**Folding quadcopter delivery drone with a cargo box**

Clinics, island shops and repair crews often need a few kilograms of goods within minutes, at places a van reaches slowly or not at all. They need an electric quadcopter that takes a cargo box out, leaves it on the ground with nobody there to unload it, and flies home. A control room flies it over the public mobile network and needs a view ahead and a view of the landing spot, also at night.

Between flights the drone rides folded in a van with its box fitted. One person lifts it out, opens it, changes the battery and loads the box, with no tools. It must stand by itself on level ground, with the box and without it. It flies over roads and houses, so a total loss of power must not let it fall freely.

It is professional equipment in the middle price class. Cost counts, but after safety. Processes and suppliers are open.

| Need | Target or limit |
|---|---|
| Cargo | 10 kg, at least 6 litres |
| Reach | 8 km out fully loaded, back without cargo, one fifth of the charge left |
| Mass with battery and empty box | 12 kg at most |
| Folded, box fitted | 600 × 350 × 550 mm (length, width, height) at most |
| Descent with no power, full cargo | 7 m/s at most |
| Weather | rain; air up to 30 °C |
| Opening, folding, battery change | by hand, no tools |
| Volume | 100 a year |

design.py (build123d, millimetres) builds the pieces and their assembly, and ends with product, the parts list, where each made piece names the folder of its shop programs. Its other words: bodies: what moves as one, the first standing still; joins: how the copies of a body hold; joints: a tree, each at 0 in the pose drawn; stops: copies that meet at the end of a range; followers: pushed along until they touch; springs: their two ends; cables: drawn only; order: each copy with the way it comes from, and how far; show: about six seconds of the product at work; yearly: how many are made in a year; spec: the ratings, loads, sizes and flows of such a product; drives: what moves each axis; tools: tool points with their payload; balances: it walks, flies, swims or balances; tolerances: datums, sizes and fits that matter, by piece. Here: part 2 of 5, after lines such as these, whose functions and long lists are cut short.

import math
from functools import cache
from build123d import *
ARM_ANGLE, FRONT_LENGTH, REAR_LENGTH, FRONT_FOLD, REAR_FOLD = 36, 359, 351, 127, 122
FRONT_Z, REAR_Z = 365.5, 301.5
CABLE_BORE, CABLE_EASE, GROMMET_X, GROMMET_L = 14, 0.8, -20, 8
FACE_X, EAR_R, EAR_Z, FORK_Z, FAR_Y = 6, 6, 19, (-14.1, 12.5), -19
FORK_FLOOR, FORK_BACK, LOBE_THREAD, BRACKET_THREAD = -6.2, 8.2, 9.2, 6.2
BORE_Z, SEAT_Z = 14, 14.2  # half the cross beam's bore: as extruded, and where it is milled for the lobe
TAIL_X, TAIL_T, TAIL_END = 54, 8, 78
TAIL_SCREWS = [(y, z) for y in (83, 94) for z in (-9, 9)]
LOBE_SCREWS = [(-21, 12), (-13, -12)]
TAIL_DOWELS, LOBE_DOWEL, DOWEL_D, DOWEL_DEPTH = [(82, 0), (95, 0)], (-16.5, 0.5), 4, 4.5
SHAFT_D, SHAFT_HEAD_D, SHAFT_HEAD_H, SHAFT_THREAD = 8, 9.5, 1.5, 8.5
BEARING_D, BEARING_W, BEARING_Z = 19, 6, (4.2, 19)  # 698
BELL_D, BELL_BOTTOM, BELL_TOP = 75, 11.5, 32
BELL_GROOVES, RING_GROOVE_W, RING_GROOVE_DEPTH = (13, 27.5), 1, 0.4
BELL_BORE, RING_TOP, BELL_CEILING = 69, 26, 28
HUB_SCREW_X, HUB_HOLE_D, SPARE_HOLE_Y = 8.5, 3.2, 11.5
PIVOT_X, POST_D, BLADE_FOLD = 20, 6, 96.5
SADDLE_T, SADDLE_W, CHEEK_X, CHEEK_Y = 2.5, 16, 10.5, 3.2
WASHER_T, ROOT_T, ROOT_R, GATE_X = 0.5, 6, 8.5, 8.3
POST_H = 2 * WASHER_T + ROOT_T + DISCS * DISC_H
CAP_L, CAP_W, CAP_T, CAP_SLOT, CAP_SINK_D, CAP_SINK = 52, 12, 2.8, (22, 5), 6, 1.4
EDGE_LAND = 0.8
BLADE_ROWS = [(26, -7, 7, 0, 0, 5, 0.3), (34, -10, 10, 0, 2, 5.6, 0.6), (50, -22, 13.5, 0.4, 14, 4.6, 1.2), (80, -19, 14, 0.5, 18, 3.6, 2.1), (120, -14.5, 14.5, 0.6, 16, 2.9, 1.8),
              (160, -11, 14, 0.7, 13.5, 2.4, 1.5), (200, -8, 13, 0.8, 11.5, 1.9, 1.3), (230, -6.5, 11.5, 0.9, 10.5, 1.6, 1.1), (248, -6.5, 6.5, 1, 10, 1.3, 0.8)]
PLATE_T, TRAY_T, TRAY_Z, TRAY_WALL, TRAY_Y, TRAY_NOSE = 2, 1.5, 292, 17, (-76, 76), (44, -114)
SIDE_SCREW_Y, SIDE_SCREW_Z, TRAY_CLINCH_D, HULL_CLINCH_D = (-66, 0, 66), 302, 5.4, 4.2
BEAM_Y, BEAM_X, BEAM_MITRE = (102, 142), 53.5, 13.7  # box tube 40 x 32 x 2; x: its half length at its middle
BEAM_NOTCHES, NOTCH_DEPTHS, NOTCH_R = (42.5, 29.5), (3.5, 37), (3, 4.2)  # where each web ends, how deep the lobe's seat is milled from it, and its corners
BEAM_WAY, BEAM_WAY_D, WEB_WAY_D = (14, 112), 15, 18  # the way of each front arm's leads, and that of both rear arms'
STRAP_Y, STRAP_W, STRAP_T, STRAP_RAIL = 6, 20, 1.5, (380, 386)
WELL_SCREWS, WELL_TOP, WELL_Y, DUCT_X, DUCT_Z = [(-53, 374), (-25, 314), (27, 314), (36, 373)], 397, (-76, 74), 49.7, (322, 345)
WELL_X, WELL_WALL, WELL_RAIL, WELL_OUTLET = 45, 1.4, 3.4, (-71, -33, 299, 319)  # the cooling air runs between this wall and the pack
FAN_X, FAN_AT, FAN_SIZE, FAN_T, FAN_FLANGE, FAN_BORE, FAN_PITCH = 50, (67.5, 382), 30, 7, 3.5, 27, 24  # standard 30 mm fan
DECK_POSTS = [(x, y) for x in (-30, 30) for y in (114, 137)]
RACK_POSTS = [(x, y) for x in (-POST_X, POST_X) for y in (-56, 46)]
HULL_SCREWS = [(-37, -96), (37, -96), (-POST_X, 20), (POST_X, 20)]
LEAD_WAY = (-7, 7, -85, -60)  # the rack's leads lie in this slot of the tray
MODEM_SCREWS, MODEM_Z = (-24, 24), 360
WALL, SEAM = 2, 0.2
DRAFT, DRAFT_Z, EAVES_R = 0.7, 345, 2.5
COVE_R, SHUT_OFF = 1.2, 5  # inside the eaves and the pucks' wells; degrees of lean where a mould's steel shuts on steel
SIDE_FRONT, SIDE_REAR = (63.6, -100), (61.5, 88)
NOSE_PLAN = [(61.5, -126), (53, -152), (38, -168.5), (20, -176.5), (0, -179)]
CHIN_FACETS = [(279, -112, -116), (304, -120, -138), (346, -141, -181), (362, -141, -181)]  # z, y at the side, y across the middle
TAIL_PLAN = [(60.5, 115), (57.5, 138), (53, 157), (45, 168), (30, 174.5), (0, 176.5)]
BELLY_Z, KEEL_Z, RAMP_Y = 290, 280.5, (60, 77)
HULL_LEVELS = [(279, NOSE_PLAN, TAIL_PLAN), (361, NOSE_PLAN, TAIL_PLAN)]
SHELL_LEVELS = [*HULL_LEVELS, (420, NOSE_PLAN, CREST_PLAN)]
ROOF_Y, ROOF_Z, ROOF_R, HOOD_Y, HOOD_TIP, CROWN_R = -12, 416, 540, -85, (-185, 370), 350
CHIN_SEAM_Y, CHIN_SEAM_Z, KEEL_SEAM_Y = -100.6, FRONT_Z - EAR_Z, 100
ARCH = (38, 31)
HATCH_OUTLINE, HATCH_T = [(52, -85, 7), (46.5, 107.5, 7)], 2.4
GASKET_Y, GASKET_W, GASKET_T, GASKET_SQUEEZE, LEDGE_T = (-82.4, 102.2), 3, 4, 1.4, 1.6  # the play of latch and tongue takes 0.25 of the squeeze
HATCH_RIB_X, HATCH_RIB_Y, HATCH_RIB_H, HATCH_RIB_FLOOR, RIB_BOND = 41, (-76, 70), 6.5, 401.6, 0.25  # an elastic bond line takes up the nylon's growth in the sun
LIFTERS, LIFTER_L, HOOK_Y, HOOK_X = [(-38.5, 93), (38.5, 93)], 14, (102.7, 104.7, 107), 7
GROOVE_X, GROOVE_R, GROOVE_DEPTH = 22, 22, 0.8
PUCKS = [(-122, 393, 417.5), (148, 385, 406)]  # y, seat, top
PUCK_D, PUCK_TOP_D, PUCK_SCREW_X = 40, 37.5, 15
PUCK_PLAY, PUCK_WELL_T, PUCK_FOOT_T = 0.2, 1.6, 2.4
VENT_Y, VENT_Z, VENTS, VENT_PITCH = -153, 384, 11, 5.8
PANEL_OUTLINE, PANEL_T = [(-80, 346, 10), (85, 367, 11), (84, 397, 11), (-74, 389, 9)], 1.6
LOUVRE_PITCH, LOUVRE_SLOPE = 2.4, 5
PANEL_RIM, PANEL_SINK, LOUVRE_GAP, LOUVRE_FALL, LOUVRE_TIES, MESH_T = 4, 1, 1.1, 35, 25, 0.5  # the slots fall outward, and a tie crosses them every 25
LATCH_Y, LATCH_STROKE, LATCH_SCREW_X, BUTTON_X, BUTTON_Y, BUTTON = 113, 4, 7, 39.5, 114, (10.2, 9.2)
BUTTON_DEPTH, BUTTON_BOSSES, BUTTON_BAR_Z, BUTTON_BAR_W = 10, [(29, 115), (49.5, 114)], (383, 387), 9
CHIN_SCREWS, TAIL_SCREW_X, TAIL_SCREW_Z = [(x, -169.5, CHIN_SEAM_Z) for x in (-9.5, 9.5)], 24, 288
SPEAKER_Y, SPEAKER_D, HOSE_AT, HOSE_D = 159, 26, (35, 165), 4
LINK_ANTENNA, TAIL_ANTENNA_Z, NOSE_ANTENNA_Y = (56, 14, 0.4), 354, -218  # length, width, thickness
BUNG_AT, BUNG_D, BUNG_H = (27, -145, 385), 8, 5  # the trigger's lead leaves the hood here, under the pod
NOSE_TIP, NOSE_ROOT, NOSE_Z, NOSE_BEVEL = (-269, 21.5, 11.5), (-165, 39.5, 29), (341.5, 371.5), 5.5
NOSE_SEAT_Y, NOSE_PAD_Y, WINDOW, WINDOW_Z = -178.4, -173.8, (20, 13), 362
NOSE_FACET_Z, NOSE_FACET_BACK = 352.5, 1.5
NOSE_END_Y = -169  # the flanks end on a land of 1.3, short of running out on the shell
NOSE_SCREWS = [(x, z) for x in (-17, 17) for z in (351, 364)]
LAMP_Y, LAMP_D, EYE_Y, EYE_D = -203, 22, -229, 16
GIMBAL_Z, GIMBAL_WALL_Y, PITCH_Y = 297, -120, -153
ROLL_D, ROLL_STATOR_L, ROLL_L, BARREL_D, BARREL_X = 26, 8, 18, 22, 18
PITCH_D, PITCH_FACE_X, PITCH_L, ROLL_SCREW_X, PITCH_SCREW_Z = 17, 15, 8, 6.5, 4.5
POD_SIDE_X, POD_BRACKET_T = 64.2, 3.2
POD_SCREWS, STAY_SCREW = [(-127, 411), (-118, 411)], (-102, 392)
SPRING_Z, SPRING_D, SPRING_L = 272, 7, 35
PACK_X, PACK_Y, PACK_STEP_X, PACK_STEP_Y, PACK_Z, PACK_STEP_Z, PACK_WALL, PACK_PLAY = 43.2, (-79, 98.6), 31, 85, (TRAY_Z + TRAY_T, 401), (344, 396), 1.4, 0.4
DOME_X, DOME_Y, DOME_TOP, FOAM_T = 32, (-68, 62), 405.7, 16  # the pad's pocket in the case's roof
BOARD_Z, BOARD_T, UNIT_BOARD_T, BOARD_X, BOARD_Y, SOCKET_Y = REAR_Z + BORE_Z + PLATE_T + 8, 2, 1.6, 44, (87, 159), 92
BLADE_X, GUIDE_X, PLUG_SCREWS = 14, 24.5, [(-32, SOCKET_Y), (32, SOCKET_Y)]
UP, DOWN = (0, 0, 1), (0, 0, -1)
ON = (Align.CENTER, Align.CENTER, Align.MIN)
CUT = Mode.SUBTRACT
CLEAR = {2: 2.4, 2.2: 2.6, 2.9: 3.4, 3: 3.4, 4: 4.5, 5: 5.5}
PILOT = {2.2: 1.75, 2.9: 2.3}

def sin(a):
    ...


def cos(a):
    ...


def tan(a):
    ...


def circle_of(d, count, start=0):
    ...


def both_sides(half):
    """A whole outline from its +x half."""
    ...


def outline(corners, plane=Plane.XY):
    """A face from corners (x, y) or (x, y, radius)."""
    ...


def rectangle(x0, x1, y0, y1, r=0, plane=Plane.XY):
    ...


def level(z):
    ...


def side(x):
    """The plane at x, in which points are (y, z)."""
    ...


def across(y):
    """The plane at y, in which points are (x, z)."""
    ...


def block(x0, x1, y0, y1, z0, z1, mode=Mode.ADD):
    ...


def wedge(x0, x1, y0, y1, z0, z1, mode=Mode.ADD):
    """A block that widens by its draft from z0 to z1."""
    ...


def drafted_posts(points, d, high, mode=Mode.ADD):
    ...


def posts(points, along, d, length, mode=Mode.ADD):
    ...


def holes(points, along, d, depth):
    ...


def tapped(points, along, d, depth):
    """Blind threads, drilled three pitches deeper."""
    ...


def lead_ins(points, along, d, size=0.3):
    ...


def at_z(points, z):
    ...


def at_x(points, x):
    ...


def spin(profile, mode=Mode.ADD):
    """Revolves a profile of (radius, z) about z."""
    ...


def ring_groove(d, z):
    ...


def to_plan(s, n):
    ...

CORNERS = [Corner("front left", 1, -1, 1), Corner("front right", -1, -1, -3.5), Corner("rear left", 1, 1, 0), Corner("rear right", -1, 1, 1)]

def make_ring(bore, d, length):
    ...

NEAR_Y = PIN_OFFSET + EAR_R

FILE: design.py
BELL_OUTSIDE = [(BELL_D / 2, BELL_BOTTOM), (BELL_D / 2, 29.3), (BELL_D / 2 - 0.7, 30), (29.5, 30.3), (27, 31.4), (21, 31.4), (20.5, 31.7), (19, 31.7), (18.5, BELL_TOP)]
BELL_INSIDE = [(SHAFT_D / 2, BELL_TOP), (SHAFT_D / 2, BELL_CEILING), (BELL_BORE / 2 - 1.2, BELL_CEILING), (BELL_BORE / 2 - 1.2, RING_TOP), (BELL_BORE / 2, RING_TOP), (BELL_BORE / 2, BELL_BOTTOM + 0.4), (BELL_BORE / 2 + 0.4, BELL_BOTTOM)]
HUB_HOLES = [(-HUB_SCREW_X, 0), (HUB_SCREW_X, 0)]
BELL_HOLES = HUB_HOLES + [(0, -SPARE_HOLE_Y), (0, SPARE_HOLE_Y)]


def make_motor_bell():
    with BuildPart() as bell:
        spin(BELL_OUTSIDE + BELL_INSIDE)
        for z in BELL_GROOVES:
            ring_groove(BELL_D, z)
        lead_ins([(0, 0, BELL_TOP)], DOWN, SHAFT_D)
        holes(at_z(BELL_HOLES, BELL_TOP), DOWN, 3, BELL_TOP - BELL_CEILING)
    return bell.part


SHAFT_END, PRESS = BEARING_Z[0] + 0.3, 0.03
SHAFT_PROFILE = [(0, SHAFT_END), (SHAFT_D / 2 - 0.4, SHAFT_END), (SHAFT_D / 2, SHAFT_END + 0.4), (SHAFT_D / 2, BELL_CEILING), ((SHAFT_D + PRESS) / 2, BELL_CEILING), ((SHAFT_D + PRESS) / 2, BELL_TOP),
                 (SHAFT_HEAD_D / 2, BELL_TOP), (SHAFT_HEAD_D / 2, BELL_TOP + SHAFT_HEAD_H - 0.3), (SHAFT_HEAD_D / 2 - 0.3, BELL_TOP + SHAFT_HEAD_H), (0, BELL_TOP + SHAFT_HEAD_H)]


def make_rotor_shaft():
    with BuildPart() as shaft:
        spin(SHAFT_PROFILE)
        tapped([(0, 0, SHAFT_END)], UP, 4, SHAFT_THREAD)
    return shaft.part


BEARING_SPAN = BEARING_Z[1] - BEARING_Z[0] - BEARING_W
OUTER_SPACER, INNER_SPACER = (16.8, BEARING_D - 0.1, BEARING_SPAN), (SHAFT_D + 0.1, 11, BEARING_SPAN)
BELL_SPACER = (SHAFT_D + 0.1, 11, BELL_CEILING - BEARING_Z[1] - BEARING_W)


def make_outer_spacer():
    return make_ring(*OUTER_SPACER)


def make_inner_spacer():
    return make_ring(*INNER_SPACER)


def make_bell_spacer():
    return make_ring(*BELL_SPACER)


# ---------------------------------------------------------------- propeller
PIVOTS, PILOT_SEAT = [(PIVOT_X, 0), (-PIVOT_X, 0)], (SHAFT_HEAD_D + 0.1, SHAFT_HEAD_H + 0.2)
CAP_Z, ROOT_Z = BELL_TOP + SADDLE_T + POST_H, BELL_TOP + SADDLE_T + WASHER_T + ROOT_T / 2


def make_propeller_saddle():
    with BuildPart() as saddle:
        with BuildSketch():
            SlotCenterToCenter(2 * PIVOT_X, SADDLE_W)
        extrude(amount=SADDLE_T)
        for way in (1, -1):  # the cheeks stop the folded blades
            block(-CHEEK_X, CHEEK_X, way * CHEEK_Y, way * SADDLE_W / 2, SADDLE_T, SADDLE_T + POST_H)
        posts(at_z(PIVOTS, SADDLE_T), UP, POST_D, POST_H)
        holes(at_z(PIVOTS, 0), UP, 3, SADDLE_T + POST_H)
        holes(at_z(HUB_HOLES, 0), UP, HUB_HOLE_D, SADDLE_T)
        holes([(0, 0, 0)], UP, *PILOT_SEAT)
    return saddle.part


CAP_CHAMFER = 1


def make_propeller_cap():
    with BuildPart() as cap:
        extrude(outline(both_sides([(CAP_L / 2 - 3, -CAP_W / 2), (CAP_L / 2, 3 - CAP_W / 2), (CAP_L / 2, CAP_W / 2 - 3), (CAP_L / 2 - 3, CAP_W / 2)])), CAP_T, dir=UP)
        chamfer(cap.edges().group_by(Axis.Z)[-1], CAP_CHAMFER)
        with BuildSketch():
            SlotOverall(*CAP_SLOT)
        extrude(amount=CAP_T, mode=CUT)
        holes(at_z(PIVOTS, 0), UP, CLEAR[3], CAP_T)
        holes(at_z(PIVOTS, CAP_T), DOWN, CAP_SINK_D, CAP_SINK)
    return cap.part


def aerofoil(radius, trailing, leading, rise, twist, thick, camber, hand):
    """A section with a narrow land at both edges; hand is 1 for a blade that runs anticlockwise."""
    stations, fullness, arch = (0, 0.08, 0.3, 0.6, 0.85, 1), (0, 0.62, 1, 0.76, 0.33, 0), (0, 0.36, 0.94, 0.89, 0.44, 0)
    skins = []
    for way in (1, -1):
        chord = [leading + (trailing - leading) * t for t in stations]
        points = [Vector(radius - PIVOT_X, hand * y, rise + y * tan(twist) + camber * a + way * (EDGE_LAND + (thick - EDGE_LAND) * f) / 2) for y, f, a in zip(chord, fullness, arch)]
        skins.append(Edge.make_spline(points[::way], parameters=[0, 0.12, 0.34, 0.62, 0.86, 1] if way > 0 else [0, 0.14, 0.38, 0.66, 0.88, 1]))
    upper, lower = skins
    return Face(Wire([upper, Edge.make_line(upper @ 1, lower @ 0), lower, Edge.make_line(lower @ 1, upper @ 0)]))


def blade(hand):
    sections = [aerofoil(*row, hand) for row in BLADE_ROWS]
    with BuildPart() as one:
        loft(sections[:3], ruled=True)
        loft(sections[2:-1])
        loft(sections[-2:], ruled=True)
        extrude(outline([(-ROOT_R, -ROOT_R, ROOT_R), (10, -ROOT_R), (14, -4.5), (14, 4.5), (10, ROOT_R), (-ROOT_R, ROOT_R, ROOT_R)]), ROOT_T / 2, both=True)
        holes([(0, 0, ROOT_T)], DOWN, POST_D + 0.2, 2 * ROOT_T)
        block(-ROOT_R - 1, -GATE_X, -ROOT_R, ROOT_R, -ROOT_T, ROOT_T, CUT)  # flat for the gate
    return one.part


def make_blade_ccw():
    return blade(1)


def make_blade_cw():
    return blade(-1)


PLATE_HOLES = [(way * x, y) for x, y in (to_plan(*p) for p in LOBE_SCREWS) for way in (1, -1)]
SIDE_HOLES = [(-y, FRONT_Z + z) for y, z in TAIL_SCREWS] + [(y, REAR_Z + z) for y, z in TAIL_SCREWS] + [(y, SIDE_SCREW_Z) for y in SIDE_SCREW_Y]
SIDE_DOWELS = [(-y, FRONT_Z + z) for y, z in TAIL_DOWELS] + [(y, REAR_Z + z) for y, z in TAIL_DOWELS]
BEAM_DOWELS, BEAM_WAYS = ([(way * x, y) for way in (1, -1)] for x, y in (to_plan(*LOBE_DOWEL), BEAM_WAY))
TRAY_TOP, TRAY_X, BEAM_Z = TRAY_Z + TRAY_T, TAIL_X - TRAY_T, BORE_Z + PLATE_T


def make_cross_beam():
    """A closed tube between each pair of arms. The battery bay is open, so the frame's stiffness in twist comes from these two."""
    (near, far), run = BEAM_Y, (BEAM_Y[1] - BEAM_Y[0]) / 2 * tan(BEAM_MITRE)
    with BuildPart() as beam:
        extrude(outline(both_sides([(BEAM_X + run, near), (BEAM_X - run, far)])), BEAM_Z, both=True)
        block(-TAIL_X - 10, TAIL_X + 10, near + PLATE_T, far - PLATE_T, -BORE_Z, BORE_Z, CUT)
        for y, x, deep, r in zip(BEAM_Y, BEAM_NOTCHES, NOTCH_DEPTHS, NOTCH_R):  # the webs make way for the hinge bases, and the same cuts size the flanges to their lobes
            for x0, x1 in ((x, x + 40), (-x - 40, -x)):
                extrude(rectangle(x0, x1, -SEAT_Z, SEAT_Z, r, across(y)), deep, both=True, mode=CUT)
        holes(at_z(PLATE_HOLES, -BEAM_Z), UP, CLEAR[4], 2 * BEAM_Z)
        holes(at_z(BEAM_DOWELS, -BEAM_Z), UP, DOWEL_D, 2 * BEAM_Z)
        for points, along, d in ((at_z(BEAM_WAYS, BEAM_Z), DOWN, BEAM_WAY_D), ([(0, far, 0)], (0, -1, 0), WEB_WAY_D)):
            holes(points, along, d, PLATE_T)
            lead_ins(points, along, d, CABLE_EASE)
        holes(at_z(DECK_POSTS, BEAM_Z), DOWN, 3, PLATE_T)
    return beam.part


@cache
def make_way_bush(d):
    """Slit, and snapped round a loom where it passes a wall of the beam; its flange lies on z = 0."""
    r, bore = d / 2 - 0.05, d / 2 - 1.1
    with BuildPart() as bush:
        spin([(bore + 0.6, 1), (r + 1.5, 1), (r + 1.5, 0), (r, 0), (r, -PLATE_T - 0.1), (r + 0.4, -PLATE_T - 0.1), (r - 0.3, -PLATE_T - 1.6), (bore + 0.4, -PLATE_T - 1.6), (bore, -PLATE_T - 0.8), (bore, 0.4)])
    return bush.part


def make_side_plate():
    """Drawn flat: x runs to the tail, y up."""
    top, low, end, half = FRONT_Z + BORE_Z + 1, TRAY_TOP, 99, STRAP_W / 2 + 2
    edge = [(-end, top, 3), (-end, FRONT_Z - BORE_Z - 8, 3), (-78, low, 4), (70, low, 4), (78, REAR_Z - BORE_Z - 1, 3), (end, REAR_Z - BORE_Z - 1, 3), (end, 326, 4),
            (STRAP_Y + half + 12, STRAP_RAIL[1], 8), (STRAP_Y - half - 6, STRAP_RAIL[1], 6), (STRAP_Y - half - 18, top, 6)]
    windows = [[(-70, 312, 4), (-36, 312, 4), (-70, 352, 3)], [(-31, 322, 3), (-33, 368, 4), (-66, 368, 3)],
               [(-18, 312, 4), (20, 312, 4), (20, 340, 4), (-18, 340, 4)], [(34, 312, 4), (68, 312, 4), (70, 333, 4), (34, 366, 3)],
               [(-18, 349, 4), (18, 349, 4), (18, 370, 4), (-18, 370, 4)]]
    with BuildPart() as plate:
        extrude(outline(edge), PLATE_T, dir=UP)
        for window in windows:
            extrude(outline(window), PLATE_T, dir=UP, mode=CUT)
        extrude(rectangle(STRAP_Y - half, STRAP_Y + half, STRAP_RAIL[0] - 3.5, STRAP_RAIL[0], 1.5), PLATE_T, dir=UP, mode=CUT)
        holes(at_z(SIDE_HOLES, 0), UP, CLEAR[4], PLATE_T)
        holes(at_z(SIDE_DOWELS, 0), UP, DOWEL_D, PLATE_T)
        holes([(y, MODEM_Z, 0) for y in MODEM_SCREWS], UP, CLEAR[3], PLATE_T)
        holes(at_z(WELL_SCREWS, 0), UP, CLEAR[2.9], PLATE_T)
    return plate.part

TRAY_PLAN = both_sides([(TRAY_NOSE[0], TRAY_NOSE[1], 4), (TRAY_NOSE[0], TRAY_Y[0] - 8, 3), (TRAY_X - 5, TRAY_Y[0]), (TRAY_X - TRAY_T, TRAY_Y[0]), (TRAY_X - TRAY_T, TRAY_Y[1])])
TRAY_WINDOWS = [(-30, 30, -68, -22, 8), (-30, 30, -10, 36, 8), (*LEAD_WAY, 2)]


def make_battery_tray():
    channel = both_sides([(TAIL_X, TRAY_Z, 2 * TRAY_T), (TAIL_X, TRAY_Z + TRAY_WALL), (TRAY_X, TRAY_Z + TRAY_WALL), (TRAY_X, TRAY_TOP, TRAY_T)])
    with BuildPart() as tray:
        extrude(outline(channel, across(TRAY_Y[0])), TRAY_Y[1] - TRAY_Y[0], dir=(0, 1, 0))
        extrude(outline(TRAY_PLAN, level(TRAY_Z)), TRAY_T, dir=UP)
        for window in TRAY_WINDOWS:
            extrude(rectangle(*window, level(TRAY_Z)), TRAY_T, dir=UP, mode=CUT)
        holes(at_z(RACK_POSTS, TRAY_Z), UP, CLEAR[4], TRAY_T)
        holes(at_z(HULL_SCREWS, TRAY_Z), UP, HULL_CLINCH_D, TRAY_T)
        holes([(-TAIL_X, y, SIDE_SCREW_Z) for y in SIDE_SCREW_Y], (1, 0, 0), TRAY_CLINCH_D, 2 * TAIL_X)
    return tray.part


FAN_HOLES = [(FAN_AT[0] + y * FAN_PITCH / 2, FAN_AT[1] + z * FAN_PITCH / 2) for y in (-1, 1) for z in (-1, 1)]
TRAY_HEADS = RACK_POSTS + HULL_SCREWS[2:]


def fan_face(x):
    return rectangle(FAN_AT[0] - FAN_SIZE / 2, FAN_AT[0] + FAN_SIZE / 2, FAN_AT[1] - FAN_SIZE / 2, FAN_AT[1] + FAN_SIZE / 2, 3, side(x))


def make_battery_cradle():
    """A well whose rails guide the pack and close an air duct along each of its sides. It carries the fans, the harness in two troughs, and the plug on two pillars."""
    x, front, back, wall, skin = PACK_X + PACK_PLAY, PACK_Y[0] - PACK_PLAY, PACK_STEP_Y + PACK_PLAY, WELL_WALL, WELL_X + WELL_WALL
    flank = outline([(WELL_Y[0], TRAY_TOP), (WELL_Y[1], TRAY_TOP), (WELL_Y[1], 355), (back, 364), (back, WELL_TOP), (WELL_Y[0], WELL_TOP)], side(x))
    trough = [(skin, DUCT_Z[0] - 1), (TAIL_X - 0.3, DUCT_Z[0] - 1), (TAIL_X - 0.3, DUCT_Z[1]), (TAIL_X - 1.3, DUCT_Z[1]), (TAIL_X - 1.3, DUCT_Z[0]), (skin, DUCT_Z[0])]
    with BuildPart() as cradle:
        extrude(flank, skin - x, dir=(1, 0, 0))
        extrude(grown(flank, -WELL_RAIL), WELL_X - x, dir=(1, 0, 0), mode=CUT)
        extrude(rectangle(*WELL_OUTLET, 3, side(WELL_X)), wall, dir=(1, 0, 0), mode=CUT)
        extrude(fan_face(skin), FAN_X - skin, dir=(1, 0, 0))
        posts(at_x(FAN_HOLES, x), (1, 0, 0), 5, FAN_X - x)
        holes([(x, *FAN_AT)], (1, 0, 0), FAN_BORE, FAN_X - x)
        holes(at_x(FAN_HOLES, x), (1, 0, 0), PILOT[2.9], FAN_X - x)
        extrude(outline([(x, WELL_TOP), (x, WELL_TOP - 1.6), (x + 0.7, WELL_TOP)], across(front)), back - front, dir=(0, 1, 0), mode=CUT)  # lead-in
        block(x, skin, front - wall, WELL_Y[0], TRAY_TOP, 318)
        block(x, x + 2, WELL_Y[1], back + 2.4, TRAY_TOP, BOARD_Z - 3)
        extrude(outline(trough, across(WELL_Y[0] + 10)), WELL_Y[1] - WELL_Y[0] - 10, dir=(0, 1, 0))
        posts(at_x(WELL_SCREWS, TAIL_X), (-1, 0, 0), 7, TAIL_X - WELL_X)
        holes(at_x(WELL_SCREWS, TAIL_X), (-1, 0, 0), PILOT[2.9], TAIL_X - WELL_X)
        extrude(outline([(front, TRAY_TOP), (front - wall, TRAY_TOP), (front - wall, 340), (front - 0.6, 340), (front, 335)], side(0)), x, dir=(1, 0, 0))
        extrude(outline([(back, TRAY_TOP), (back + 2.4, TRAY_TOP), (back + 2.4, BOARD_Z - 3), (back + 0.8, BOARD_Z - 3), (back, BOARD_Z - 8)], side(0)), x, dir=(1, 0, 0))
        u, y = PLUG_SCREWS[1]
        extrude(outline([(back + 1, TRAY_TOP), (back + 2.4, TRAY_TOP), (y + 4, BOARD_Z - 14), (y + 4, BOARD_Z), (y - 4, BOARD_Z), (y - 4, BOARD_Z - 3), (back + 1, BOARD_Z - 3)], side(u)), 4, both=True)
        holes([(u, y, BOARD_Z)], DOWN, PILOT[2.9], 9.5)
        holes(at_z(TRAY_HEADS, TRAY_TOP), UP, 9, 2.6)
        block(0, LEAD_WAY[1], front - wall, front, TRAY_TOP, TRAY_TOP + 3, CUT)  # the rack's leads
        mirror(about=Plane.YZ)
    return cradle.part


def make_fan():
    with BuildPart() as fan:
        extrude(rectangle(-FAN_SIZE / 2, FAN_SIZE / 2, -FAN_SIZE / 2, FAN_SIZE / 2, 3), FAN_T, dir=UP)
        Hole(FAN_BORE / 2)
        with Locations((0, 0, FAN_FLANGE)):
            with GridLocations(FAN_PITCH, FAN_PITCH, 2, 2):
                Hole(1.6)
                Cylinder(3.1, FAN_T, align=ON, mode=CUT)
        Cylinder(7, FAN_T - 0.5, align=ON)
        with PolarLocations(10.2, 3):  # struts
            Box(8, 1.4, 1, align=ON)
        with Locations((0, 0, 4)):
            with PolarLocations(9.5, 7):
                Box(6.6, 5, 0.6, rotation=(35, 0, 0))
    return fan.part


def make_battery_strap():
    """Its two halves are sewn round the side plates' rails, and close over the pack."""
    (low, high), t, dome = STRAP_RAIL, STRAP_T, DOME_X + PACK_WALL
    inner, outer = TAIL_X - t, TAIL_X + PLATE_T + t
    over = [(dome + 0.4, DOME_TOP + t), (PACK_X + 0.8, PACK_Z[1] + t), (outer, high + 1.5, 1.5), (outer, low - t, 1.5), (inner, low - t, 1.5)]
    under = [(inner, high + 4.8), (PACK_X + 0.1, PACK_Z[1]), (dome, DOME_TOP)]
    with BuildPart() as strap:
        extrude(outline([(0, DOME_TOP + t), *over, *under, (0, DOME_TOP)], across(STRAP_Y)), STRAP_W / 2, both=True)
        block(TAIL_X, TAIL_X + PLATE_T, STRAP_Y - STRAP_W, STRAP_Y + STRAP_W, low, high, CUT)
        mirror(about=Plane.YZ)
        block(10, 22, STRAP_Y - STRAP_W / 2 - 2, STRAP_Y + STRAP_W / 2 + 2, DOME_TOP, DOME_TOP + 4)  # buckle
    return strap.part


# ---------------------------------------------------------------- fuselage
PAST, BELOW = 220, 245  # clear of the fuselage: fore and aft, and under it


def roof_z(y):
    return ROOF_Z - ROOF_R + math.sqrt(ROOF_R ** 2 - (y - ROOF_Y) ** 2)


def roof_plane(x, y):
    """The tangent plane of the roof behind the hood."""
    return Pos(x, y, roof_z(y) - x * x / 2 / CROWN_R) * Rot(-math.degrees(math.asin((y - ROOF_Y) / ROOF_R)), math.degrees(x / CROWN_R), 0)


@cache
def under_roof(drop):
    """All that lies more than drop under the crowned roof."""
    hood, tail, slope = Vector(0, HOOD_Y, roof_z(HOOD_Y)), Vector(0, 190, roof_z(190)), (ROOF_Y - HOOD_Y) / ROOF_R
    tip = Vector(0, *HOOD_TIP)
    corners = [tail, Vector(0, tail.Y, 200), Vector(0, tip.Y, 200), tip]
    edges = [Edge.make_tangent_arc(hood, (0, -math.sqrt(1 - slope ** 2), -slope), tip), Edge.make_three_point_arc(hood, (0, ROOF_Y, ROOF_Z), tail),
             *(Edge.make_line(a, b) for a, b in zip(corners, corners[1:]))]
    axis = Axis((0, 0, ROOF_Z - CROWN_R), (0, 1, 0))
    return Solid.revolve(Face(Wire(edges)).rotate(axis, -25), 50, axis).translate((0, 0, -drop))


def roof_layer(face, top, bottom, drafted=False):
    """The part of the roof over a plan, from top to bottom under its skin; if drafted, it widens upward from the lowest ledge."""
    prism = Solid.extrude_taper(face.moved(Pos(0, 0, 393)), (0, 0, 30), -DRAFT) if drafted else Solid.extrude(face.moved(Pos(0, 0, 340)), (0, 0, 100))
    return (prism & under_roof(top)) - under_roof(bottom)


def roof_grooves():
    """Two shallow flutes along the hatch, which run out in the hood."""
    return [Solid.make_torus(ROOF_R + GROOVE_R, GROOVE_R, Plane((x, ROOF_Y - 2.5, ROOF_Z - ROOF_R - x * x / 2 / CROWN_R - GROOVE_DEPTH), DOWN, (1, 0, 0))) for x in (GROOVE_X, -GROOVE_X)]


def puck_wells(wall, floor):
    """Drafted, with rounded floors; with wall and floor, their undersides."""
    r, high = PUCK_D / 2 + PUCK_PLAY + wall, 30
    section = outline([(0, -floor), (r, -floor, COVE_R + wall), (r + high * tan(DRAFT), high - floor), (0, high - floor)], Plane.XZ)
    return [Solid.revolve(section, 360, Axis.Z).moved(Pos(0, y, z)) for y, z, top in PUCKS]


def tongue_window():
    """Room for the hatch's tongue, which the mould's core forms from below."""
    return roof_layer(rectangle(-20.3, 20.3, -88.5, GASKET_Y[0] - 0.1), HATCH_T + 0.05, 8)


def plan_at(z, front, rear, wall, bow):
    """The fuselage's outline at z, drawn in by wall at the sides and by bow at the front."""
    way, lean, ends = (Vector(*SIDE_REAR) - Vector(*SIDE_FRONT)).normalized(), (z - DRAFT_Z) * tan(DRAFT), []
    for start, half, inset, heading in ((SIDE_FRONT, front, bow, -way), (SIDE_REAR, rear, wall * 1.1, way)):
        points = [Vector(*p, z) for p in both_sides([start, *half])]
        normals = [(b - a).normalized().cross(Vector(UP)) * heading.Y for a, b in zip(points, points[2:])]
        points = [points[0] - Vector(wall + lean, 0), *(p - n * (inset + lean) for p, n in zip(points[1:], normals)), points[-1] + Vector(wall + lean, 0)]
        ends.append(Edge.make_spline(points, [heading, Vector(heading.X, -heading.Y)]))
    nose, tail = ends
    return Wire([nose, Edge.make_line(nose @ 1, tail @ 1), tail, Edge.make_line(tail @ 0, nose @ 0)])


def sections(levels, wall):
    return [Face(plan_at(z, front, rear, wall, wall * 1.1)) for z, front, rear in levels]


def eaves(body):
    """The edges in which the roof meets the walls."""
    return [edge for face in body.faces() if face.normal_at().Z > 0.8 for edge in face.edges() if abs(edge.center().Y - HOOD_Y) > 0.5]


def belly_line(rise):
    return [(RAMP_Y[0] + rise / 4, BELLY_Z + rise), (RAMP_Y[1] + rise / 4, KEEL_Z + rise)]


def chin_seam(gap):
    return [(-PAST, CHIN_SEAM_Z - SEAM + gap), (CHIN_SEAM_Y - 0.8 + gap, CHIN_SEAM_Z - SEAM + gap), (CHIN_SEAM_Y + gap, BELLY_Z)]


def tail_screws():
    """On the tail's skin, z pointing out."""
    edge = plan_at(TAIL_SCREW_Z, NOSE_PLAN, TAIL_PLAN, 0, 0).edges().sort_by(Axis.Y)[-1]
    point = edge.closest_points(Vector(TAIL_SCREW_X, TAIL_PLAN[-1][1], TAIL_SCREW_Z))[0]
    along = edge.tangent_at(point)
    return [Plane((way * point.X, point.Y, point.Z), z_dir=(way * abs(along.Y), abs(along.X), 0)) for way in (1, -1)]


def panel_plane(way):
    """On the fuselage's side; points are (y, z)."""
    run = Vector(way * (SIDE_REAR[0] - SIDE_FRONT[0]), SIDE_REAR[1] - SIDE_FRONT[1]).normalized()
    origin = Vector(way * (SIDE_FRONT[0] + DRAFT_Z * tan(DRAFT)), SIDE_FRONT[1]) - run * (SIDE_FRONT[1] / run.Y)
    return Plane(origin, run, run.cross(Vector(-way * sin(DRAFT), 0, cos(DRAFT))))


def grown(face, by):
    return Face(face.outer_wire().offset_2d(by))


def nose_pad_y(z):
    return NOSE_PAD_Y + (z - CHIN_SEAM_Z) * tan(DRAFT)


LATCH, HATCH_PLAN, ROOF_T = roof_plane(0, LATCH_Y), outline(both_sides(HATCH_OUTLINE)), 1.2 * WALL
BUTTONS = [roof_plane(x, BUTTON_Y) for x in (BUTTON_X, -BUTTON_X)]
BOLT_X, BOLT_Y, BOLT_Z, BOLT_TIP, STEM_Y, LATCH_SPRING_L = 14, (-8.4, 9.3), (-10.8, -6.6), -6.05, (-3.5, 1), 10  # in the latch's frame
LEDGE, PAD_Z, CUP_Z, DRAIN_AT = HATCH_T + GASKET_T - GASKET_SQUEEZE, BOLT_Z[1] + 0.25, -15.4, (4.5, 10)
BAY_PLAN = both_sides([(x + PACK_PLAY, y + math.copysign(PACK_PLAY, y), r) for x, y, r in ((PACK_X, PACK_Y[0], 1), (PACK_X, PACK_STEP_Y, 1), (PACK_STEP_X, PACK_STEP_Y, 0), (PACK_STEP_X, PACK_Y[1], 0))])
BUTTON_SCREWS = [(way * x, y, BUTTON_BAR_Z[1]) for way in (1, -1) for x, y in BUTTON_BOSSES]
LIFTER_SEATS = [(x, y, roof_plane(x, y).position.Z - HATCH_T - 1.5 - LIFTER_L) for x, y in LIFTERS]
TONGUE_CAP = rectangle(-22, 22, -90, -80.5, 1)
PUCK_HOLES = [(x, y, z) for y, z, top in PUCKS for x in (-PUCK_SCREW_X, PUCK_SCREW_X)]
STAY_PAD_X, TAIL_RIM_Z = POD_SIDE_X - 6, KEEL_Z + WALL + 0.1
UNDER_RIM = [*chin_seam(SEAM), *belly_line(0), (KEEL_SEAM_Y - SEAM - 0.5, KEEL_Z), (KEEL_SEAM_Y - SEAM, TAIL_RIM_Z), (PAST, TAIL_RIM_Z), (PAST, BELOW), (-PAST, BELOW)]


@cache
def shell_outside():
    """The shell as a solid body: all that the cavity and the slides form."""
    panel, scoop = outline(PANEL_OUTLINE), outline(both_sides([(44, -149, 24), (44, -91, 14)]))
    with BuildPart() as body:
        loft(sections(SHELL_LEVELS, 0), ruled=True)
        add(under_roof(0), mode=Mode.INTERSECT)
        fillet(eaves(body), EAVES_R)
        for c in CORNERS:  # the sides run out into the hinge bases
            x = (SIDE_FRONT if c.sy < 0 else SIDE_REAR)[0] + (DRAFT_Z - c.z + EAR_Z) * tan(DRAFT) - 0.3
            tip, heel = (to_plan(FORK_FLOOR - 3, NEAR_Y + n) for n in (1.6, -1))
            root = tip[1] - (tip[0] - x) * tan(ARM_ANGLE)
            blend = [tip, (x, root, 0.9 * (tip[0] - x) / cos(ARM_ANGLE) / tan(45 - ARM_ANGLE / 2)), (x, root - 9), (x - 1.2, root - 9), (x - 1.2, heel[1]), heel]
            extrude(outline([(c.sx * p[0], c.sy * p[1], *p[2:]) for p in blend], level(c.z - EAR_Z - 0.1)), 2 * EAR_Z - SEAM, dir=(-c.sx * tan(DRAFT), c.sy * tan(DRAFT), 1))
        extrude(outline(UNDER_RIM, side(0)), 80, both=True, mode=CUT)
        add(roof_layer(HATCH_PLAN, -2, LEDGE, drafted=True), mode=CUT)
        drafted_posts(LIFTER_SEATS, 7.2, 20, CUT)
        with Locations(*LIFTER_SEATS):
            Cone(2.5, 2.4, 4, align=ON)
        add(roof_layer(scoop, -2, 0.8), mode=CUT)
        add([groove & Solid.make_box(80, 45, 30, Plane((-40, HOOD_Y - 40, 395))) for groove in roof_grooves()], mode=CUT)
        add(puck_wells(0, 0), mode=CUT)
        loft([rectangle(-33 - more, 33 + more, VENT_Z - more, VENT_Z + 10, 0, across(y)) for y, more in ((VENT_Y, 0), (VENT_Y - 20, 0.4))], mode=CUT)
        with Locations((0, VENT_Y, VENT_Z + 1.4)):
            with GridLocations(VENT_PITCH, 1, VENTS, 1):
                Box(4, 5, 2.2, mode=CUT)
        for way in (1, -1):
            plane, outward = panel_plane(way), Vector(way, 0, 0)
            extrude(plane * grown(panel, SEAM).moved(Pos(0, 0, -way * PANEL_SINK)), 4, dir=outward, mode=CUT)
            extrude(plane * grown(panel, -PANEL_RIM), WALL + 0.5, dir=-outward, mode=CUT)
            posts([(way * POD_SIDE_X, *STAY_SCREW)], -outward, 6.5, WALL)
            holes([(way * POD_SIDE_X, *STAY_SCREW)], -outward, PILOT[2.9], 6.7)
        posts([(x, NOSE_SEAT_Y, z) for x, z in NOSE_SCREWS], (0, 1, 0), 6.5, 3.4)
        holes([(x, NOSE_SEAT_Y, z) for x, z in NOSE_SCREWS], (0, 1, 0), CLEAR[2.9], 5.5)
        block(-5.4, 5.4, NOSE_SEAT_Y - 2, NOSE_SEAT_Y + 3, 351, 364, CUT)  # the nose's leads
    return body.part


def shell_room():
    """The room inside, less the ledges, wells, pads and bosses that hang from the roof."""
    with BuildPart() as room:
        loft(sections(SHELL_LEVELS, WALL), ruled=True)
        add(under_roof(ROOF_T), mode=Mode.INTERSECT)
        fillet(eaves(room), COVE_R)
        add(puck_wells(PUCK_WELL_T, WALL), mode=CUT)
        fillet(room.edges(Select.NEW), COVE_R)
        add(roof_layer(grown(HATCH_PLAN, 1.6), 1, LEDGE + LEDGE_T, drafted=True), mode=CUT)
        add(roof_layer(TONGUE_CAP, 1.5, LEDGE + LEDGE_T, drafted=True), mode=CUT)
        add(Solid.make_box(2 * BOLT_X + 6, 30, 6, Plane((-BOLT_X - 3, -14, PAD_Z))).moved(LATCH), mode=CUT)
        drafted_posts([(x, y, z - 1.5) for x, y, z in LIFTER_SEATS], 10, 20, CUT)
        wedge(-35, 35, VENT_Y - 20, VENT_Y + 1.8, VENT_Z - 1.8, VENT_Z + 12, CUT)
        for way in (1, -1):
            wedge(way * STAY_PAD_X, way * POD_SIDE_X, STAY_SCREW[0] - 3, STAY_SCREW[0] + 3, STAY_SCREW[1] - 3.2, ROOF_Z, CUT)
            wedge(way * 14, way * 20, NOSE_SEAT_Y, NOSE_PAD_Y, CHIN_SEAM_Z, VENT_Z, CUT)
        drafted_posts(CHIN_SCREWS, 5.6, VENT_Z - CHIN_SEAM_Z, CUT)
        drafted_posts(BUTTON_SCREWS, 5.6, 14, CUT)
        drafted_posts([BUNG_AT], BUNG_D + 3.4, 10, CUT)
        for x, y, z in CHIN_SCREWS:
            wedge(x - 0.5, x + 0.5, NOSE_SEAT_Y, y, z, VENT_Z, CUT)
    return room.part


def shell_moulding():
    outside, room = shell_outside(), shell_room()
    with BuildPart() as shell:
        add(outside)
        add(room, mode=CUT)
        extrude(outline(BAY_PLAN, level(380)), 50, dir=UP, mode=CUT)
        add(tongue_window(), mode=CUT)
        block(-HOOK_X - 0.5, HOOK_X + 0.5, GASKET_Y[1], HOOK_Y[2] + 0.4, 391, 404, CUT)
        loft([LATCH * rectangle(-10.3 - more / 15, 10.3 + more / 15, STEM_Y[0], STEM_Y[1] + LATCH_STROKE + more, 0, level(z)) for z, more in ((0, 0), (-8, 2))], mode=CUT)  # the slider's slot
        add(Solid.make_box(2 * BOLT_X + 6, 14, 3, Plane((-BOLT_X - 3, -14, PAD_Z - 3))).moved(LATCH), mode=CUT)  # flat for the latch
        for way in (1, -1):
            block(way * (BUTTON_X - 5.45), way * (BUTTON_X + 5.25), BUTTON_Y - 5.1, BUTTON_Y + 4.8, 393, 408, CUT)
        holes([(0, y, z) for y, z, top in PUCKS], DOWN, 8, WALL)
        holes(PUCK_HOLES, DOWN, CLEAR[2.2], WALL)
        with Locations(*CHIN_SCREWS):
            Cone(PILOT[2.9] / 2 + 0.05, PILOT[2.9] / 2 - 0.15, 20, align=ON, mode=CUT)
        with Locations(*BUTTON_SCREWS):
            Cone(PILOT[2.9] / 2 + 0.05, PILOT[2.9] / 2 - 0.05, 7.5, align=ON, mode=CUT)
        with Locations(BUNG_AT):
            Cone(BUNG_D / 2, BUNG_D / 2 - 10 * tan(DRAFT), 10, align=ON, mode=CUT)
        for c in CORNERS:  # windows for the hinge bases, open below
            loft([outline([tuple(c.origin + c.out * s + c.aside * n)[:2] for s, n in ((-28, FAR_Y - gap), (12, FAR_Y - gap), (12, NEAR_Y + gap), (-28, NEAR_Y + gap))], level(c.z + z))
                  for z, gap in ((EAR_Z, SEAM), (-EAR_Z - 4, SEAM + (2 * EAR_Z + 4) * tan(1.2 * DRAFT)))], mode=CUT)
    return shell.part


def make_upper_shell():
    moulding, screws = shell_moulding(), tail_screws()
    with BuildPart() as shell:
        add(moulding)
        for plane in screws:
            holes([plane.origin + plane.z_dir], -plane.z_dir, CLEAR[2.9], WALL + 2)
    return shell.part


def make_tongue_cap():
    """Sealed under the window that the mould leaves at the hatch's tongue, outside the gasket."""
    with BuildPart() as cap:
        add(roof_layer(TONGUE_CAP, LEDGE + LEDGE_T + 0.05, LEDGE + LEDGE_T + 1.25))
    return cap.part


def hull_body(wall):
    """The outer body, or with wall the room inside it."""
    with BuildPart() as body:
        loft(sections(HULL_LEVELS, wall), ruled=True)
        loft([outline(both_sides([(ARCH[0] + 2, middle + 1.5 * wall), (70, edge + 1.5 * wall), (70, PAST)]), level(z)) for z, edge, middle in CHIN_FACETS], ruled=True, mode=Mode.INTERSECT)
        extrude(outline([(-PAST, BELLY_Z + wall), *belly_line(wall), (PAST, KEEL_Z + wall), (PAST, BELOW), (-PAST, BELOW)], side(0)), 80, both=True, mode=CUT)
        with BuildSketch(across(GIMBAL_WALL_Y + wall)):  # arch for the gimbal
            with Locations((0, BELLY_Z - 1)):
                Ellipse(ARCH[0] + wall, ARCH[1] + wall)
        extrude(amount=70, mode=CUT)
    return body.part


def hull_zone():
    """What belongs to the lower hull: the chin, the belly between the shell's walls, and the keel."""
    inset = WALL + SEAM - (DRAFT_Z - BELLY_Z - WALL) * tan(DRAFT)
    belly = [(SIDE_FRONT[0] - inset, SIDE_FRONT[1] - 2), (SIDE_REAR[0] - inset, SIDE_REAR[1]), (SIDE_REAR[0] - inset - 0.6, KEEL_SEAM_Y + 1)]
    with BuildPart() as zone:
        extrude(outline([*chin_seam(0), (CHIN_SEAM_Y, BELOW), (-PAST, BELOW)], side(0)), 80, both=True)
        extrude(outline(both_sides(belly), level(BELOW)), BELLY_Z + 6 - BELOW, dir=UP)
        block(-80, 80, KEEL_SEAM_Y, PAST, BELOW, KEEL_Z + WALL)
    return zone.part


def make_lower_hull():
    outer, room, zone, screws = hull_body(0), hull_body(WALL), hull_zone(), tail_screws()
    with BuildPart() as hull:
        add(outer)
        add(room, mode=CUT)
        add(zone, mode=Mode.INTERSECT)
        for x, y, z in CHIN_SCREWS:
            add(Solid.make_cylinder(4.8, 25, Plane((x, y, z - 25))) & hull_body(1))
        holes(CHIN_SCREWS, DOWN, CLEAR[2.9], WALL)
        holes([(x, y, z - WALL) for x, y, z in CHIN_SCREWS], DOWN, 6.4, 30)
        for plane in screws:  # lugs for the shell's tail
            face, inward = plane.origin - plane.z_dir * (1.1 * WALL + 0.25), -plane.z_dir
            extrude(rectangle(-3.5, 3.5, KEEL_Z + 1 - TAIL_SCREW_Z, 3.5, 0, Plane(face, Vector(UP).cross(plane.z_dir), plane.z_dir)), 9, dir=inward)
            holes([face], inward, PILOT[2.9], 9)
        holes(at_z(HULL_SCREWS, BELLY_Z), UP, CLEAR[3], WALL)
        holes(at_z(RACK_POSTS, BELLY_Z), UP, 9, WALL)
        holes([(0, -54, BELLY_Z)], UP, 20, WALL)  # the rack's leads
        holes([(x, y, KEEL_Z) for x in (-14, 14) for y in (84, 143)], UP, 3, WALL)  # drains
        with Locations((0, 94, KEEL_Z)):  # the cooling air's outlet
            with GridLocations(5, 1, 17, 1):
                Box(2.5, 11, WALL, align=ON, mode=CUT)
        holes([(*HOSE_AT, KEEL_Z)], UP, HOSE_D, WALL)
        posts([(0, GIMBAL_WALL_Y, GIMBAL_Z)], (0, 1, 0), ROLL_D - 4, WALL)
        holes([(x, GIMBAL_WALL_Y, GIMBAL_Z) for x in (-ROLL_SCREW_X, ROLL_SCREW_X)], (0, 1, 0), CLEAR[2], WALL)
        holes([(0, GIMBAL_WALL_Y, GIMBAL_Z)], (0, 1, 0), 5, WALL)
        posts([(0, SPEAKER_Y, KEEL_Z + WALL)], UP, SPEAKER_D + 2.6, 3)
        holes([(0, SPEAKER_Y, KEEL_Z + WALL)], UP, SPEAKER_D + 0.2, 3)
        holes([(x, SPEAKER_Y + y, KEEL_Z) for x, y in [(0, 0), *circle_of(9, 6), *circle_of(18, 12)]], UP, 2.5, WALL)
    return hull.part


SPRING_SEAT_Y, LATCH_SPRING_Z, LATCH_SCREW_Z = BOLT_Y[1] + LATCH_STROKE + 0.3, sum(BOLT_Z) / 2, BOLT_Z[0] + 2
LATCH_SCREWS, LATCH_TILT = [(x, sum(STEM_Y) / 2) for x in (-LATCH_SCREW_X, LATCH_SCREW_X)], math.degrees(math.asin((LATCH_Y - ROOF_Y) / ROOF_R))
RAMP = 30  # degrees between the ramps of hook and bolt and the hatch's way down


def aft_of(y):
    """All behind the upright plane at y, in the latch's frame."""
    return Solid.make_box(80, 60, 60, Plane((-40, y, 370))).moved(LATCH.inverse())


def make_latch_housing():
    """A cup, sealed to the roof behind the hatch's gasket. It guides the bolt, and a hose drains the rain that gets into it."""
    x, floor, wall = BOLT_X + 0.25, BOLT_Z[0] - 0.25, 1.2
    with BuildPart() as room:
        block(-x, x, -14, SPRING_SEAT_Y, floor, 0)
        block(-HOOK_X - 0.5, HOOK_X + 0.5, -14, SPRING_SEAT_Y, CUP_Z, floor)
        add(aft_of(PACK_Y[1] + 0.8 + wall), mode=Mode.INTERSECT)
    with BuildPart() as housing:
        block(-x - 2, x + 2, -14, SPRING_SEAT_Y + wall, floor - 2, PAD_Z)
        block(-HOOK_X - 2, HOOK_X + 2, -14, SPRING_SEAT_Y + wall, CUP_Z - wall, floor)
        add(aft_of(PACK_Y[1] + 0.8) - aft_of(PUCKS[1][0] - PUCK_D / 2 - 2.1), mode=Mode.INTERSECT)
        add(room.part, mode=CUT)
        posts([(*DRAIN_AT, CUP_Z)], DOWN, HOSE_D, 5)
        holes([(*DRAIN_AT, CUP_Z)], DOWN, 2.2, 5)
    return housing.part


def make_battery_hatch():
    (front, stem, tip), under = HOOK_Y, (LATCH * Pos(0, BOLT_TIP, BOLT_Z[0])).position
    lip = lambda y: under.Z - (y - under.Y) * tan(LATCH_TILT)
    toe = lip(tip) - 3.2
    with BuildPart() as hatch:
        add(roof_layer(grown(HATCH_PLAN, -0.35), 0, HATCH_T))
        add(roof_grooves(), mode=CUT)
        add(roof_layer(rectangle(-19.9, 19.9, -84.4, GASKET_Y[0] - 0.4), 1.8, HATCH_T + 0.5))
        add(roof_layer(rectangle(-20, 20, -87.5, GASKET_Y[0] - 0.3), HATCH_T + 0.2, HATCH_T + 2))  # tongue
        for way in (1, -1):  # the ribs are bonded against these
            add(roof_layer(rectangle(way * (HATCH_RIB_X - RIB_BOND - 1.5), way * (HATCH_RIB_X - RIB_BOND), *HATCH_RIB_Y), 1.5, HATCH_T + 3.5))
        for x, y, z in LIFTER_SEATS:
            posts([(x, y, z + LIFTER_L)], UP, 6.6, 2.6)
        extrude(outline([(front, roof_z(front) - 1), (front, toe), (tip - 2.8 * tan(RAMP), toe), (tip, toe + 2.8), (tip, lip(tip)), (stem, lip(stem)), (stem, roof_z(stem) - 1)], side(0)), HOOK_X, both=True)
    return hatch.part


def make_hatch_rib():
    """Drawn flat: x runs to the tail, y up. With two of them the hatch bows 0.2 under its gasket's 30 N."""
    crest = ROOF_Z - HATCH_T - (HATCH_RIB_X + PLATE_T) ** 2 / 2 / CROWN_R - RIB_BOND
    with BuildPart() as rib:
        with BuildSketch():
            with Locations((ROOF_Y, crest - ROOF_R)):
                Circle(ROOF_R)
                Circle(ROOF_R - HATCH_RIB_H, mode=CUT)
            add(rectangle(*HATCH_RIB_Y, HATCH_RIB_FLOOR, ROOF_Z), mode=Mode.INTERSECT)
        extrude(amount=PLATE_T)
    return rib.part


def make_hatch_gasket():
    """Self-adhesive strip, laid in one ring under the hatch's rim. All its width lies on the ledge."""
    (x0, y0, _), (x1, y1, _) = HATCH_OUTLINE
    rim = outline(both_sides([(x0 + (x1 - x0) * (y - y0) / (y1 - y0) - 0.4, y, 5) for y in GASKET_Y]))
    with BuildPart() as gasket:
        add(roof_layer(rim - grown(rim, -GASKET_W), HATCH_T, HATCH_T + GASKET_T))
    return gasket.part


def make_latch_slider():
    with BuildPart() as slider:
        extrude(rectangle(-17, 17, -4.5, 5, 1.5, level(0.1)), 3.4, dir=UP)
        fillet(slider.edges().group_by(Axis.Z)[-1], 1)
        block(-10, 10, *STEM_Y, BOLT_Z[1], 0.1)
        holes(at_z(LATCH_SCREWS, BOLT_Z[1]), UP, PILOT[2.2], 7.9)
    return slider.part

def make_latch_bolt():
    """Its runners reach forward on both sides of the hook, so that the hook's push falls within the guide and can't cock it."""
    (front, rear), (low, high), seat_y = BOLT_Y, BOLT_Z, SPRING_SEAT_Y - LATCH_SPRING_L
    with BuildPart() as bolt:
        block(-BOLT_X, BOLT_X, front, rear, low, high)
        ramp = [(front - 1, low), (BOLT_TIP, low), (BOLT_TIP + (high - low) * tan(RAMP - LATCH_TILT), high), (front - 1, high)]
        extrude(outline(ramp, side(0)), HOOK_X + 0.5, both=True, mode=CUT)
        block(-2.2, 2.2, seat_y, rear, low, high, CUT)
        posts([(0, seat_y, LATCH_SPRING_Z)], (0, 1, 0), 2.4, 2.5)
        holes(at_z(LATCH_SCREWS, low), UP, CLEAR[2.2], high - low)
        holes(at_z(LATCH_SCREWS, low), UP, 4.6, LATCH_SCREW_Z - low)
    return bolt.part


LATCH_SPRING = dict(wire=0.4, outer=3.6, active_coils=9, free_length=12.5, fitted_length=LATCH_SPRING_L)
HATCH_SPRING = dict(wire=0.5, outer=6, active_coils=9, free_length=25, fitted_length=LIFTER_L)  # two lift the freed hatch 9 mm
SLIDE_SPRING = dict(wire=0.8, outer=SPRING_D, active_coils=20, free_length=49, fitted_length=SPRING_L)


def make_latch_spring():
    return make_ring(LATCH_SPRING["outer"] - 2 * LATCH_SPRING["wire"], LATCH_SPRING["outer"], LATCH_SPRING_L)


def make_hatch_spring():
    return make_ring(HATCH_SPRING["outer"] - 2 * HATCH_SPRING["wire"], HATCH_SPRING["outer"], LIFTER_L)


def make_push_button():
    with BuildPart() as button:
        extrude(rectangle(-BUTTON[0] / 2, BUTTON[0] / 2, -BUTTON[1] / 2, BUTTON[1] / 2, 1, level(-ROOF_T)), ROOF_T + 1.2, dir=UP)
        fillet(button.edges().group_by(Axis.Z)[-1], 0.8)
        block(-6.5, 6.5, -2.5, 6.5, -ROOF_T - 1.2, -ROOF_T - 0.08)  # flange
        block(-4, 4, -2.5, 3.5, -BUTTON_DEPTH, -ROOF_T)
    return button.part


def button_bracket(way):
    """In the fuselage's frame: a bar under the button, which takes the finger's push into two bosses of the shell. The button's sealant only seals."""
    (low, high), screws, button = BUTTON_BAR_Z, [p for p in BUTTON_SCREWS if p[0] * way > 0], BUTTONS[way < 0]
    with BuildPart() as bracket:
        with BuildSketch(level(low)) as bar:
            SlotCenterPoint(sum((Vector(p[:2]) for p in screws), Vector()) / 2, screws[0][:2], BUTTON_BAR_W)
        extrude(bar.sketch, high - low)
        foot = (button * Pos(0, 0.5, -BUTTON_DEPTH)).position
        loft([rectangle(foot.X - 5.5, foot.X + 5.5, foot.Y - 3.5, foot.Y + 3.5, 0, level(low)), button * rectangle(-4.5, 4.5, -3, 4, 0, level(-BUTTON_DEPTH))])
        holes(screws, DOWN, CLEAR[2.9], high - low)
    return bracket.part


def make_button_bracket_left():
    return button_bracket(1)


def make_button_bracket_right():
    return button_bracket(-1)


def side_panel(way):
    """Drawn flat, its outer face at z = 0; way is 1 for the left one."""
    face, half, fall = outline(PANEL_OUTLINE), LOUVRE_GAP / 2, 2 * tan(LOUVRE_FALL)
    rows = [Pos(7, 374, 0) * Rot(0, 0, LOUVRE_SLOPE) * Pos(0, k * LOUVRE_PITCH, 0) for k in range(-8, 9)]
    with BuildPart() as ribbing:
        for row in rows:
            extrude(row * outline([(-1, way * 0.02), (0, -way * 0.2), (1, way * 0.02)], side(0)), 85, both=True)
        extrude(grown(face, -2.5), 3, both=True, mode=Mode.INTERSECT)
    with BuildPart() as slots:
        for row in rows:
            extrude(row * outline([(-half - fall / 4, way / 2), (half - fall / 4, way / 2), (half + fall, -2 * way), (fall - half, -2 * way)], side(0)), 85, both=True)
        extrude(grown(face, -PANEL_RIM - 2), 3, both=True, mode=Mode.INTERSECT)
        with Locations((7, 374, 0)):
            with GridLocations(LOUVRE_TIES, 1, 5, 1):
                Box(1.5, 60, 6, mode=CUT)
    with BuildPart() as panel:
        extrude(face, PANEL_SINK, dir=(0, 0, -way))
        extrude(grown(face, -PANEL_RIM - SEAM), PANEL_T, dir=(0, 0, -way))
        add([ribbing.part, slots.part], mode=CUT)
    return panel.part


def make_side_panel_left():
    return side_panel(1)


def make_side_panel_right():
    return side_panel(-1)


def make_louvre_mesh():
    """Open, water-repellent weave, which lets the air through and stops spray; drawn as a sheet."""
    with BuildPart() as mesh:
        extrude(grown(outline(PANEL_OUTLINE), -PANEL_RIM - 2 * SEAM), MESH_T, dir=UP)
    return mesh.part


def make_lead_bung():
    with BuildPart() as bung:
        Cylinder(BUNG_D / 2, BUNG_H, align=ON)
        Hole(1.5)
    return bung.part


def make_tail_antenna():
    """A flexible dipole, stuck to the plastic of the tail 20 and more from any metal."""
    length, width, thick = LINK_ANTENNA
    with BuildPart() as antenna:
        loft(sections(HULL_LEVELS, WALL), ruled=True)
        loft(sections(HULL_LEVELS, WALL + thick), ruled=True, mode=CUT)
        block(-length / 2, length / 2, 0, PAST, TAIL_ANTENNA_Z - width / 2, TAIL_ANTENNA_Z + width / 2, Mode.INTERSECT)
    return antenna.part


def puck(high):
    with BuildPart() as cover:
        spin([(0, high), (PUCK_TOP_D / 2, high, 2), (PUCK_D / 2, 0, COVE_R), (PUCK_D / 2 - PUCK_FOOT_T, 0), (PUCK_TOP_D / 2 - 1.5, high - 1.8), (0, high - 1.8)])
        for x in (-PUCK_SCREW_X, PUCK_SCREW_X):
            posts([(x, 0, 0)], UP, 5, high - 1)
            block(x, math.copysign(PUCK_TOP_D / 2 - 0.25, x), -2.4, 2.4, 0, high - 1.7)
            holes([(x, 0, 0)], UP, PILOT[2.2], 9)
        block(-0.5, 0.5, -PUCK_D / 2, 4 - PUCK_TOP_D / 2, high - 0.5, high, CUT)  # heading notch
        block(-0.5, 0.5, -PUCK_D / 2, 0.3 - PUCK_TOP_D / 2, high - 7, high, CUT)
    return cover.part


def make_front_puck():
    return puck(PUCKS[0][2] - PUCKS[0][1])


def make_rear_puck():
    return puck(PUCKS[1][2] - PUCKS[1][1])


def make_gnss_antenna():
    with BuildPart() as antenna:
        extrude(rectangle(-12, 12, -12, 12, 2), 4, dir=UP)
        block(-10.5, 10.5, -10.5, 10.5, 4, 8)
        block(-8, 8, -8, 8, 8, 12)
    return antenna.part


# ---------------------------------------------------------------- nose
def nose_section(y, wall):
    t = (y - NOSE_TIP[0]) / (NOSE_ROOT[0] - NOSE_TIP[0])
    half, flat = (a + (b - a) * t for a, b in zip(NOSE_TIP[1:], NOSE_ROOT[1:]))
    low, high = NOSE_Z[0] + wall, NOSE_Z[1] - wall
    return outline(both_sides([(flat - wall / 4, low), (half - wall, low + NOSE_BEVEL - wall / 3), (half - wall, high - NOSE_BEVEL + wall / 3), (flat - wall / 4, high)]), across(y))


RANGER = (24, 22, 13)  # width, length, height
NOSE_TAPER = (NOSE_ROOT[1] - NOSE_TIP[1]) / (NOSE_ROOT[0] - NOSE_TIP[0])
NOSE_ANTENNA = Plane((WALL - NOSE_TIP[1] - (NOSE_ANTENNA_Y - NOSE_TIP[0]) * NOSE_TAPER, NOSE_ANTENNA_Y, sum(NOSE_Z) / 2), (-NOSE_TAPER, 1, 0), (1, NOSE_TAPER, 0)).location


def make_nose():
    tip, top = NOSE_TIP[0], NOSE_Z[1]
    flank = lambda y: NOSE_TIP[1] + (y - tip) * NOSE_TAPER
    with BuildPart() as nose:
        loft([nose_section(tip, 0), nose_section(NOSE_END_Y, 0)])
        loft([outline(both_sides([(w, top - 1), (w + h, top - 0.2), (w, top + h)]), across(y)) for y, w, h in ((-237, 0.2, 0.1), (-172, 10, 1.8))])  # keel on top
        loft([nose_section(tip + 3, WALL), nose_section(NOSE_ROOT[0] + 1, WALL)], mode=CUT)
        extrude(outline([(tip, NOSE_FACET_Z), (tip, NOSE_Z[0]), (tip + NOSE_FACET_BACK, NOSE_Z[0])], side(0)), NOSE_ROOT[1], both=True, mode=CUT)  # the face's lower facet
        for way in (1, -1):  # sunk fields in the flanks
            for y0, y1, z0, z1, deep in ((-244, -193, 350, 362.5, 0.5), (-234, -199, 349, 354.5, 1)):
                extrude(outline([(way * (flank(y0) - deep), y0), (way * (flank(y1) - deep), y1), (way * 45, y1), (way * 45, y0)], level(z0)), z1 - z0, dir=UP, mode=CUT)
        for x, z in NOSE_SCREWS:
            posts([(x, NOSE_SEAT_Y, z)], (0, -1, 0), 6.5, 10)
            block(x - 1, x + 1, NOSE_SEAT_Y - 10, NOSE_SEAT_Y - 0.5, z, NOSE_Z[z > WINDOW_Z] + (1 if z < WINDOW_Z else -1))
        holes([(x, NOSE_SEAT_Y, z) for x, z in NOSE_SCREWS], (0, -1, 0), PILOT[2.9], 10)
        extrude(Face(plan_at(NOSE_Z[0] - 1, NOSE_PLAN, TAIL_PLAN, -0.15, -0.15)), 60, dir=UP, mode=CUT)
        extrude(rectangle(-WINDOW[0] / 2 - 0.2, WINDOW[0] / 2 + 0.2, WINDOW_Z - WINDOW[1] / 2 - 0.2, WINDOW_Z + WINDOW[1] / 2 + 0.2, 2.7, across(tip)), 1.6, dir=(0, 1, 0), mode=CUT)
        extrude(rectangle(-8, 8, WINDOW_Z - 5, WINDOW_Z + 5, 2, across(tip)), 4, dir=(0, 1, 0), mode=CUT)
        block(-8, 8, tip + 2, tip + 14, NOSE_Z[0] + 1, WINDOW_Z - RANGER[2] / 2)  # shelf of the rangefinder
        for y, d in ((LAMP_Y, LAMP_D), (EYE_Y, EYE_D)):
            posts([(0, y, NOSE_Z[0] + 1)], UP, d + 3.4, 4)
            holes([(0, y, NOSE_Z[0])], UP, d + 0.2, 5)
    return nose.part


def make_nose_antenna():
    """The same dipole, flat, on the inside of the nose's right flank."""
    length, width, thick = LINK_ANTENNA
    with BuildPart() as antenna:
        Box(length, width, thick, align=ON)
    return antenna.part


def make_nose_window():
    with BuildPart() as window:
        extrude(rectangle(-WINDOW[0] / 2, WINDOW[0] / 2, -WINDOW[1] / 2, WINDOW[1] / 2, 2.5), 1, dir=UP)
    return window.part


def make_laser_rangefinder():
    """Its face is at y = 0; the large lens receives, the small one sends."""
    with BuildPart() as ranger:
        block(-RANGER[0] / 2, RANGER[0] / 2, 0, RANGER[1], -RANGER[2] / 2, RANGER[2] / 2)
        posts([(2.6, 0, 0)], (0, -1, 0), 9.4, 1.2)
        posts([(-5, 0, 0)], (0, -1, 0), 3.4, 1.2)
    return ranger.part


def round_module(d, high, lens):
    with BuildPart() as module:
        spin([(0, 0), (lens / 2, 0), (lens / 2, -1.2), (d / 2 + 1.2, -1.2), (d / 2 + 1.2, 0), (d / 2, 0), (d / 2, high), (0, high)])
    return module.part


def make_down_lamp():
    return round_module(LAMP_D, 10, 17)


def make_landing_camera():
    return round_module(EYE_D, 11, 8)


# ---------------------------------------------------------------- gimbal, about the crossing of its axes
ROLL_FACE_Y = GIMBAL_WALL_Y - ROLL_L - PITCH_Y
ROLL_HOLES, PITCH_HOLES = [(0, -ROLL_SCREW_X), (0, ROLL_SCREW_X)], [(0, -PITCH_SCREW_Z), (0, PITCH_SCREW_Z)]
